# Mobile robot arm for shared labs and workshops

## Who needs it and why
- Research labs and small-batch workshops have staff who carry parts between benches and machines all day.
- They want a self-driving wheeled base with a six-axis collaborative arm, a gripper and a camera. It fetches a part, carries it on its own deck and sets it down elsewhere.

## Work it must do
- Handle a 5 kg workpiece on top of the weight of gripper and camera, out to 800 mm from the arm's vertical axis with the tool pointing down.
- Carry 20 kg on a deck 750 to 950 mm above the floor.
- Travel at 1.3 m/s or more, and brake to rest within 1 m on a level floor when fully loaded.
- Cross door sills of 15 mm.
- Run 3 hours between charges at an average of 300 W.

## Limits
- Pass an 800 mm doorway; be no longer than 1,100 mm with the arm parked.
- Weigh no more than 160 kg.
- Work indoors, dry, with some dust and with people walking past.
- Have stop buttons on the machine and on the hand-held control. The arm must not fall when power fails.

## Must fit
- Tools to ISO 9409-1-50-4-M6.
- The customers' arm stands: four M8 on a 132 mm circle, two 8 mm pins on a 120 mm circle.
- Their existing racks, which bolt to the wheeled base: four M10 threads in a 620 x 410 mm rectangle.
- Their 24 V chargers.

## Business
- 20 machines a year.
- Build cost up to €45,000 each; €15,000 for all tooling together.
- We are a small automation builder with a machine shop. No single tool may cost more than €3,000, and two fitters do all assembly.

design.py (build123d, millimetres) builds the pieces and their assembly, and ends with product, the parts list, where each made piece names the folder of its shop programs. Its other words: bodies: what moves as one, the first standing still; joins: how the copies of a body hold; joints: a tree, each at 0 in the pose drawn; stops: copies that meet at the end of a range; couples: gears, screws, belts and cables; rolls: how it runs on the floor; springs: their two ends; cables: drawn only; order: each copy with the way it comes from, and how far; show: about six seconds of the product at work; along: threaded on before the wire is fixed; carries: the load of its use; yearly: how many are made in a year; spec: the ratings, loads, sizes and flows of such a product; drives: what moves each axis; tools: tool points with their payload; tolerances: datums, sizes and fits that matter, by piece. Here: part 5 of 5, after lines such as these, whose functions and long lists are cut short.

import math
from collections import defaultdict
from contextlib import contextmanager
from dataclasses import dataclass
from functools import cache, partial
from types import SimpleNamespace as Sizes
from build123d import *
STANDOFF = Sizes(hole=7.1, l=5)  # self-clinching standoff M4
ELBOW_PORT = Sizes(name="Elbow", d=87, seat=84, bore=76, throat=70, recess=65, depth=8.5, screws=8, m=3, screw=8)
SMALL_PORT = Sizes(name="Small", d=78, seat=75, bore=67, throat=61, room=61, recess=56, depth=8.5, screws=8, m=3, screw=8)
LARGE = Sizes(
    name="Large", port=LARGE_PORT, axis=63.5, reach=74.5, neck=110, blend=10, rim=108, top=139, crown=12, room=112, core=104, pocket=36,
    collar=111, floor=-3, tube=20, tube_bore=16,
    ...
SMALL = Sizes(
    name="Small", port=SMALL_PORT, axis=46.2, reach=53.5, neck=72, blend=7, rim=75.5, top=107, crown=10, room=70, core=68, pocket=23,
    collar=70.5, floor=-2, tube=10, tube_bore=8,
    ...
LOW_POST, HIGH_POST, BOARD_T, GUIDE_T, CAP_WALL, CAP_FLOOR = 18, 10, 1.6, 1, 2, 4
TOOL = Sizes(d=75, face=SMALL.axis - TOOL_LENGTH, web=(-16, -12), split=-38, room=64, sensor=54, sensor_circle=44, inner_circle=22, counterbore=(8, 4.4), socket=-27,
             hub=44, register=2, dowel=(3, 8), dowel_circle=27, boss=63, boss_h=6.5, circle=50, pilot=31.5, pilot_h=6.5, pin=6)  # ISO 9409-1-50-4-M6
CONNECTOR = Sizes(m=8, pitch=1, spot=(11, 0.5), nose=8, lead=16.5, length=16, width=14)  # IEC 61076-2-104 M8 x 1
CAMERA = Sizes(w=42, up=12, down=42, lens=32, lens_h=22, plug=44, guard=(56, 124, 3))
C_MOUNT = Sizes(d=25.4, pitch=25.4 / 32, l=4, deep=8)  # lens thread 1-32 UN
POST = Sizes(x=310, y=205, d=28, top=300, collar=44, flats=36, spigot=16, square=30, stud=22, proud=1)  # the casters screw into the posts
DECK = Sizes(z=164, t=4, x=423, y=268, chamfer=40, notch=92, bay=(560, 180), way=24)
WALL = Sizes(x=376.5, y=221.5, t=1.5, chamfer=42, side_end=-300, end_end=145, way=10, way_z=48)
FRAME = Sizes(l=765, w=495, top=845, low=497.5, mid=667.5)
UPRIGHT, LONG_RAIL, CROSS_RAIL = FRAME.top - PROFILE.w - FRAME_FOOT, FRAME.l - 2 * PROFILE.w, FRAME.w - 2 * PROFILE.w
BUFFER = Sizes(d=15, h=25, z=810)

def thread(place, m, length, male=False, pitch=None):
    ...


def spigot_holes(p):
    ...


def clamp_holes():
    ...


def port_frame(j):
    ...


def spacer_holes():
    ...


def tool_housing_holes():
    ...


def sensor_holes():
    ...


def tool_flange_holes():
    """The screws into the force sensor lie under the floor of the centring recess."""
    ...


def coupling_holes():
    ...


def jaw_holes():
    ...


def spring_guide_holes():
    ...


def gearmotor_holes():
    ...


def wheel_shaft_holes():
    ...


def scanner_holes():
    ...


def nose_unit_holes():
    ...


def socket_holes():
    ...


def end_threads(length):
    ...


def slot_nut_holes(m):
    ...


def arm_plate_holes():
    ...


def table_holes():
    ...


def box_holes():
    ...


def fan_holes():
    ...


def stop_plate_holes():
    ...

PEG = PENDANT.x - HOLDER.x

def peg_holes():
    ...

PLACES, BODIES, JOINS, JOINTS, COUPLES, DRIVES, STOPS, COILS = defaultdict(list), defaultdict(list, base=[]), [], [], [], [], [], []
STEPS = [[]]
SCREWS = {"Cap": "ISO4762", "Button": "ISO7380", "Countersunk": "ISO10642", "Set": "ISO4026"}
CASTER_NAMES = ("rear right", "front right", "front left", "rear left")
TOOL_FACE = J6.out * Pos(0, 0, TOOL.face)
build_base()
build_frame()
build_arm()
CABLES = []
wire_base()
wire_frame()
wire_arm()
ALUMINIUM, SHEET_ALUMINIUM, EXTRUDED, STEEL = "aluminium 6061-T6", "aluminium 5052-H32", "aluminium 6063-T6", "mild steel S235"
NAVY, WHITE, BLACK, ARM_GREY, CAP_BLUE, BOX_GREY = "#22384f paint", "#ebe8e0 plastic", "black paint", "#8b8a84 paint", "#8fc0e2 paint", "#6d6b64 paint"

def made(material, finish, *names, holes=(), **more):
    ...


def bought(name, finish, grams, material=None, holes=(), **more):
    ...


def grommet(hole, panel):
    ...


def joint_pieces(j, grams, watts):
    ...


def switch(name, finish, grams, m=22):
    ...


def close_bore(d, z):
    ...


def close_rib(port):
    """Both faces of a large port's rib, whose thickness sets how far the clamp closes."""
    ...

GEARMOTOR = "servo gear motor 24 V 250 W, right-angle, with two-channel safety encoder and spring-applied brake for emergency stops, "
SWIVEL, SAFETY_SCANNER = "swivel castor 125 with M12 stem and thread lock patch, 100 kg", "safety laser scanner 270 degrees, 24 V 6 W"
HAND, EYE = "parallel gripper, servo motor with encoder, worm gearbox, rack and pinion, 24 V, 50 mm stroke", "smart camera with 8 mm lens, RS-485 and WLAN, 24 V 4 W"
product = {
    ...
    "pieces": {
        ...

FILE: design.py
        **made("free-cutting steel 11SMnPb30", "zinc steel", "Spring guide", holes=spring_guide_holes()),
        **made("spring steel", "blackened steel", "Wheel spring"),
        **made("rubber NR", "black rubber", "Bump buffer"),
        **made(ALUMINIUM, "#1f4f9c paint", "Wheel hub"),
        **made("foam", "black rubber", "Battery mat", "Battery side pad"),  # closed-cell EPDM
        **made("TPU", "#33465e plastic", "Tyre"),
        **made("ABS", WHITE, "Top shell", "Side skirt", "Front skirt", "Rear skirt", "Skid plate"),
        **made("PC", "#3fdcff plastic", "Side light diffuser", "End light diffuser"),
        **made("PA12", "black plastic", "Charging corner", "Plain corner", "Ultrasonic pod"),
        "Left gearmotor": bought(GEARMOTOR + "left", BLACK, 3700, holes=gearmotor_holes()),
        "Left gearmotor shaft": bought(GEARMOTOR + "left", "steel", 180, holes=wheel_shaft_holes()),
        "Right gearmotor": bought(GEARMOTOR + "right", BLACK, 3700, holes=gearmotor_holes()),
        "Right gearmotor shaft": bought(GEARMOTOR + "right", "steel", 180, holes=wheel_shaft_holes()),
        "Wheel key": bought("parallel key DIN 6885 5 x 5 x 18", "steel", 3, "steel"),
        "Pivot bush": bought("flanged bronze bush 12 x 16 x 16", "brass", 11, "sintered bronze"),
        "Pivot clip": {"bought": "DIN6799 9"},
        "Large washer M6": bought("large washer 6.4 x 22 x 1.6", "zinc steel", 4, "steel"),
        "Caster stem": bought(SWIVEL, "zinc steel", 150, threads=[thread(Pos(0, 0, DECK.z + POST.stud), 12, POST.stud, male=True)]),
        "Caster fork": bought(SWIVEL, "#7d8087 plastic", 380),
        "Caster wheel": bought(SWIVEL, "#6e7178 plastic", 330),
        "Scanner case": bought(SAFETY_SCANNER, "#e3c414 paint", 950, holes=scanner_holes()),
        "Laser scanner head": bought(SAFETY_SCANNER, "black plastic", 250),
        "Depth camera": bought("USB depth camera 90 x 25 x 25", "black plastic", 75, holes=nose_unit_holes()),
        "Charging pads": bought("docking contact block, two pads with blocking diode, 24 V 20 A", "chrome", 220, holes=nose_unit_holes()),
        "Ultrasonic sensor": bought("snap-in ultrasonic sensor 24 V", "dark grey plastic", 8, "ABS"),
        "Battery": bought("lithium battery 24 V 60 Ah with protection (BMS), thermistor and carrying handle", "#27303a plastic", 12000),
        "Battery isolator": switch("battery isolator switch 24 V 100 A", "#c0281e plastic", 90),
        "Charge socket": bought("charging socket 24 V 20 A", "copper", 25),
        "Power socket": bought("power socket 24 V 50 A with plug", "black plastic", 120, holes=socket_holes()),
        "Signal socket": bought("stop circuit and Ethernet socket with plug", "black plastic", 110, holes=socket_holes()),
        "Motor controller": bought("two-channel motor controller 24 V 2 x 40 A", "aluminium", 450),
        "Contactor": bought("safety contactor 24 V 80 A", "dark grey plastic", 220),
        "Main fuse": bought("covered fuse holder with 70 A bolt-in fuse", "black plastic", 60),
        "Fuse block": bought("fuse block with 60 A, 40 A, 25 A and 10 A fuses and minus bar", "black plastic", 200),
        "Deck grommet": grommet(DECK.way, DECK.t),
        "Wall grommet": grommet(WALL.way, WALL.t),
        "Base computer": bought("fanless navigation computer 24 V 30 W", "dark grey paint", 900),
        "Safety controller": bought("safety controller 24 V with speed monitor, two brake outputs, light and sonar interface", "#e3c414 plastic", 600),
        "Side LED strip": bought("self-adhesive addressable RGB LED strip 24 V 6 W", "white plastic", 25),
        "End LED strip": bought("self-adhesive addressable RGB LED strip 24 V 3 W", "white plastic", 12),
        "Router": bought("wireless router 24 V 5 W", "white plastic", 150),

        **made(EXTRUDED, NAVY, "Upright A", "Upright B", holes=end_threads(UPRIGHT)),
        **made(EXTRUDED, NAVY, "Low rail", "Middle rail", holes=end_threads(LONG_RAIL)),
        **made(EXTRUDED, NAVY, "Top rail", holes=end_threads(FRAME.l)),
        **made(EXTRUDED, NAVY, "Cross rail", holes=end_threads(CROSS_RAIL)),
        **made(ALUMINIUM, "#2c4666 paint", "Gusset"),
        **made(ALUMINIUM, NAVY, "Foot plate A", "Foot plate B", "Leg shoe"),
        **made(ALUMINIUM, NAVY, "Arm plate", holes=arm_plate_holes()),
        **made(SHEET_ALUMINIUM, "#e6e6dc paint", "Work deck", holes=table_holes()),
        **made(SHEET_ALUMINIUM, "#2f5c96 paint", "Sign plate"),
        **made(SHEET_ALUMINIUM, NAVY, "Pendant holder"),
        **made("acetal (POM)", "white plastic", "Locating puck"),
        **made("steel DC01", BOX_GREY, "Control box body", holes=box_holes()),
        **made("steel DC01", BOX_GREY, "Control box rear end", "Control box front end", "Control box lid", "Control box door"),
        **made("PA12", "#f0d414 paint", "Stop box", "Stop box lid"),
        **made("ABS", "#b4c3cf plastic", "Pendant shell"),
        **made(SHEET_ALUMINIUM, "#b4c3cf paint", "Pendant back"),
        **made(ALUMINIUM, BLACK, "Pendant peg", holes=peg_holes()),
        **made(SHEET_ALUMINIUM, NAVY, "Stop box plate", holes=stop_plate_holes()),
        "Slot nut M8": bought("slot nut M8 for 8 mm slots", "zinc steel", 17, "steel", slot_nut_holes(8)),
        "Slot nut M5": bought("slot nut M5 for 8 mm slots", "zinc steel", 21, "steel", slot_nut_holes(5)),
        "Lifting eye M8": bought("lifting eye DIN 580 M8", "zinc steel", 50, "steel", threads=[thread(Pos(), 8, 13, male=True)]),
        "Corner bracket": bought("die-cast corner bracket for 45 profile", NAVY, 55, "aluminium"),
        "Slot cover": bought("slot cover strip for 8 mm slots", "black plastic", 10, "PVC"),
        "Converter": bought("DC converter 24 V to 48 V 1000 W with fuse", BLACK, 2400),
        "Arm computer": bought("motion computer 24 V 35 W", "aluminium", 1000),
        "Safety control unit": bought("safety control unit with two 48 V 30 A power switches and 16 + 16 I/O terminals", "#e3c414 plastic", 800),
        "Auxiliary supply": bought("DC converter 48 V to 24 V 150 W", "aluminium", 450),
        "Energy absorber": bought("braking chopper with resistor and bus discharge, 48 V 100 W", "brass", 350),
        "Box fuses": bought("fuse block 58 V with 12 A and 4 A fuses and minus bar", "black plastic", 70),
        "Arm socket": switch("round panel socket with plug, 48 V 20 A and a data pair", "chrome", 110),
        "Box socket": switch("round panel socket with plug, twelve pins", "chrome", 55, 16),
        "Fan": bought("twin fan 24 V 2 W", "black plastic", 50, holes=fan_holes()),
        "Air filter": bought("filter grille 46 x 88", "#c9c7b8 plastic", 20),
        "Ferrite sleeve": bought("clip-on ferrite sleeve for 7.5 mm cable", "white plastic", 20),
        "Cable gland": {"bought": "GLAND M16"},
        "Clinch nut M4": {"bought": "CLINCH M4"},
        "Clinch standoff M4": {"bought": f"STANDOFF M4x{STANDOFF.l}"},
        "Pendant buffer": bought(f"rubber buffer {BUFFER.d} x {BUFFER.h} with a steel M5 insert", "black rubber", 8, holes=peg_holes()),
        "Holder buffer": bought(f"rubber buffer {BUFFER.d} x {PEG:g} with a steel M5 insert", "black rubber", 7, holes=peg_holes()),
        "Lock nut M16": bought("lock nut M16 x 1.5", "chrome", 3, "brass", threads=[thread(Pos(0, 0, 3), 16, 3, pitch=1.5)]),
        "Lock nut M22": bought("lock nut M22 x 1.5", "chrome", 6, "brass", threads=[thread(Pos(0, 0, 4), 22, 4, pitch=1.5)]),
        "Emergency stop button": switch("emergency stop button 40, two NC contacts", "#d3261c plastic", 60),
        "Pendant stop button": switch("emergency stop button 30, two NC contacts", "#d3261c plastic", 35),
        "Stop button collar": bought("yellow collar 38 for a 22 mm emergency stop button", "#e8a416 plastic", 1, "ABS"),
        "Reset button": switch("lit reset button 22", "#d9705a plastic", 30),
        "Power button": switch("lit power button 16", "chrome", 15, 16),
        "Touch display": bought("12 inch touch display with video link board, 24 V 8 W", "#59627a plastic", 600),

        **joint_pieces(LARGE, (340, 70, 180, 120, 160, 500, 350, 22, 3, 5), 400),
        **joint_pieces(SMALL, (105, 22, 45, 50, 35, 180, 100, 10, 1, 1), 100),
        **made("rubber EPDM", "black rubber", "Large seal band", "Elbow seal band", "Small seal band"),
        **made("aluminium A356", ARM_GREY, "Elbow"),
        **made("aluminium 7075-T6", "aluminium", "Port clamp half", holes=clamp_holes()),
        **made(ALUMINIUM, ARM_GREY, "Wrist spacer", holes=spacer_holes()),
        **made(ALUMINIUM, "aluminium", "Arm foot", "Upper arm tube", "Forearm tube"),
        **made(ALUMINIUM, "aluminium", "Upper arm flange"),
        **made(ALUMINIUM, "aluminium", "Forearm elbow flange", holes=[spigot_holes(ELBOW_PORT)]),
        **made(ALUMINIUM, "aluminium", "Forearm wrist flange", holes=[spigot_holes(SMALL_PORT)]),
        **made(ALUMINIUM, "aluminium", "Tool housing", holes=tool_housing_holes()),
        **made(ALUMINIUM, "aluminium", "Tool flange", holes=tool_flange_holes()),
        **made(ALUMINIUM, BLACK, "Gripper coupling", holes=coupling_holes()),
        **made(ALUMINIUM, BLACK, "Gripper finger"),
        **made("rubber NBR", "black rubber", "Finger pad"),
        **made(SHEET_ALUMINIUM, "white paint", "Camera guard"),
        "Encoder read head": bought("encoder read head 3.3 V", "#5a4238 plastic", 2),
        "Long standoff": bought("hex standoff M3 x 18, male 12", "chrome", 4, "brass", threads=[thread(Pos(), 3, 12, male=True), thread(Pos(0, 0, LOW_POST), 3, 7)]),
        "Short standoff": bought("hex standoff M3 x 10, male 6", "chrome", 2, "brass", threads=[thread(Pos(), 3, 6, male=True), thread(Pos(0, 0, HIGH_POST), 3, 7)]),
        "Force sensor": bought("six-axis force and torque sensor with tool I/O and RS-485 port, 48 V", "steel", 95, holes=sensor_holes()),
        "Tool socket": bought("M8 x 1 panel socket, eight pins", "chrome", 4, threads=[thread(Pos(0, 0, z), CONNECTOR.m, 6, male=True, pitch=CONNECTOR.pitch) for z in (0, CONNECTOR.nose)]),
        "Tool plug": bought("angled M8 x 1 Y plug, eight pins, with two leads", "black plastic", 20, threads=[thread(Pos(0, 0, CONNECTOR.nose), CONNECTOR.m, 5, pitch=CONNECTOR.pitch)]),
        "Wave generator key": bought("parallel key DIN 6885 2 x 2 x 6", "steel", 0.2, "steel"),
        "Gripper body": bought(HAND, "#17191d paint", 780),
        "Gripper pinion": bought(HAND, "steel", 8),
        "Gripper rear jaw": bought(HAND, "blackened steel", 30, holes=jaw_holes()),
        "Gripper front jaw": bought(HAND, "blackened steel", 30, holes=jaw_holes()),
        "Wrist camera": bought(EYE, "#2434c8 paint", 110, threads=[thread(Pos(0, 0, C_MOUNT.deep - CAMERA.down), C_MOUNT.d, C_MOUNT.deep, pitch=C_MOUNT.pitch)]),
        "Wrist camera back": bought(EYE, "dark grey plastic", 50),
        "Wrist camera lens": bought(EYE, "black plastic", 45, threads=[thread(Pos(0, 0, C_MOUNT.l - CAMERA.down), C_MOUNT.d, C_MOUNT.l, male=True, pitch=C_MOUNT.pitch)]),

        "Dowel 8x20": {"bought": "ISO2338 8x20"},
        "Dowel 6x12": {"bought": "ISO2338 6x12"},
        "Dowel 4x8": {"bought": "ISO2338 4x8"},
        "Dowel 4x10": {"bought": "ISO2338 4x10"},
        "Dowel 3x8": {"bought": "ISO2338 3x8"},
        "Lock nut M8": {"bought": "ISO7040 M8"},
        "Tapping screw": {"bought": "TAPPING 2.9x9.5"},
        **{name: {"bought": f"{SCREWS[name.split()[0]]} {name.split()[2].rstrip(',')}"} for name in PLACES if " screw M" in name}},
    "bodies": BODIES,
    "joins": JOINS,
    "joints": sorted(JOINTS, key=lambda joint: ("jaw" in joint["name"], joint["name"])),
    "stops": STOPS,
    "couples": COUPLES,
    "springs": COILS,
    "drives": DRIVES,
    "tools": [{"on": "Tool flange-1", "at": TOOL_FACE.position, "payload_kg": 5}],
    "rolls": {"along": [-1, 0, 0], "wheels": [["left wheel", "Tyre-1"], ["right wheel", "Tyre-2"], *[[f"{name} caster wheel", f"Caster wheel-{k + 1}"] for k, name in enumerate(CASTER_NAMES)]]},
    # Rails: battery 24 V 60 Ah, 70 A main fuse, isolator, fuse block. From it: 60 A through two contactors in series to the motor controller's bridges; 40 A to the top socket
    #   and the converter; 10 A to base computer, safety controller, router and the motor controller's logic; the charge socket and the pads feed it through 25 A, on 4 mm2 wires.
    #   Converter 48 V 20 A, to the box fuses. From them: 12 A through the safety control unit's two switches to the arm's bus (1.5 mm2) and the energy absorber;
    #   4 A, never switched, to the auxiliary supply. The wrist (0.75 mm2) hangs on a 6.3 A fuse of the elbow's board.
    #   Auxiliary supply 24 V 6 A: safety control unit, fan, arm computer, and from there the pendant. Each drive board makes its own 12 V and 3.3 V.
    # Wheels: each motor hangs on a 40 A channel of the motor controller by a black cable, its encoder by a grey one. A second grey lead takes the encoder's
    #   second channel to the safety controller, which picks the scanners' fields by speed, trips on overspeed, and watches the standstill while the arm works.
    #   Each spring-applied brake hangs on a two-pole 24 V output of the safety controller by a thin black lead; a grey lead from there enables the motor controller.
    # Joints: red, black and a white RS-485 pair run from the foot cable from board to board, and end on the force sensor, which feeds the tool socket with 24 V 2 A
    #   for gripper and camera. Each board drives its motor (three phase wires) and its brake (two wires), and reads both encoders and the winding's thermistor
    #   (a grey lead each). Its two processors report position, speed and current each on its own, and either cuts torque and brake.
    # Camera: it works out the part's pose itself and sends it over the RS-485 pair, which it shares with the gripper through the Y plug; images go by WLAN.
    # Stop: the buttons on frame and pendant go in two channels to the safety control unit. The motors brake the arm; after 0.5 s, or at once if a joint's two channels
    #   differ or fall silent, the unit opens both switches and lets the absorber drain the bus, so that the pins fall in whatever the boards do. Computer and pendant
    #   stay on. The stop passes through the signal socket to the base's safety controller, which drops the enable, both contactors and both wheel brakes.
    # At full reach with 5 kg and the casters trailing inward, 57 N m hold the casters down sideways and 85 forward. There the safety control unit allows 45 degrees
    #   a second, and 35 N m at J1 against the tyres' 50: the swing takes 8 N m, a stop by the motors 13 more, and one by the pins (up to 180 N m at the shoulder) up to 39 more.
    # Sensors: scanners and ultrasonic sensors hang on the safety controller, the depth cameras on the base computer, each by a grey lead.
    # Light strips: a red, a black and a white data wire each from the safety controller.
    # In the arm, the contacts go into their plugs after the wires are threaded; the wires end at the sockets' pins, without the plugs
    "cables": CABLES,
    "order": STEPS[0],
    "tolerances": {"Tool housing": {"features": close_bore(TOOL.sensor, TOOL.web[0] - TOOL.register / 2)},
                   "Tool flange": {"features": close_bore(TOOL.hub, TOOL.split + TOOL.register / 2)},
                   "Large joint housing": {"features": close_bore(LARGE.gear_d, LARGE.web / 2) + close_rib(port_frame(LARGE))},
                   "Small joint housing": {"features": close_bore(SMALL.gear_d, SMALL.web / 2)},
                   **{piece: {"features": close_rib(Pos())} for piece in ("Arm foot", "Elbow")},
                   **{piece: {"general": "ISO 2768-fK"} for piece in ("Port clamp half", "Large output flange", "Upper arm flange")}},
    "carries": [{"on": ["Work deck-1"], "newtons": 200}],
    "spec": {"grams": 145000,  # 71 kg base, 20.6 kg arm, and an estimate for frame, box and gripper
             "volts": 24, "watts": 300, "run_hours": 3, "mates": [["Tool flange-1", "PCD 50"], ["Arm foot-1", "PCD 132"], ["Post head-1", "M10"]]},
    "show": [{"light": True, "seconds": 0.3},
             {"move": {"roll": 600}, "seconds": 1.3},
             {"move": {"J1 base": 90, "J2 shoulder": -70, "J3 elbow": 50, "J4 wrist 1": -20}, "seconds": 1.3},
             {"move": {"J2 shoulder": -85, "J3 elbow": 45, "J4 wrist 1": -40, "J6 wrist 3": 90}, "seconds": 0.7},
             {"move": {"rear jaw": 20}, "seconds": 0.4},
             {"move": {"J1 base": 190, "J2 shoulder": -50, "J3 elbow": 55, "J4 wrist 1": 5, "J5 wrist 2": 45}, "seconds": 1.1},
             {"move": {"J1 base": 206.5, "J2 shoulder": -69.5, "J3 elbow": 16, "J4 wrist 1": -53.5, "J5 wrist 2": 0, "J6 wrist 3": 0}, "seconds": 0.8},
             {"move": {"rear jaw": 0}, "seconds": 0.4}]}
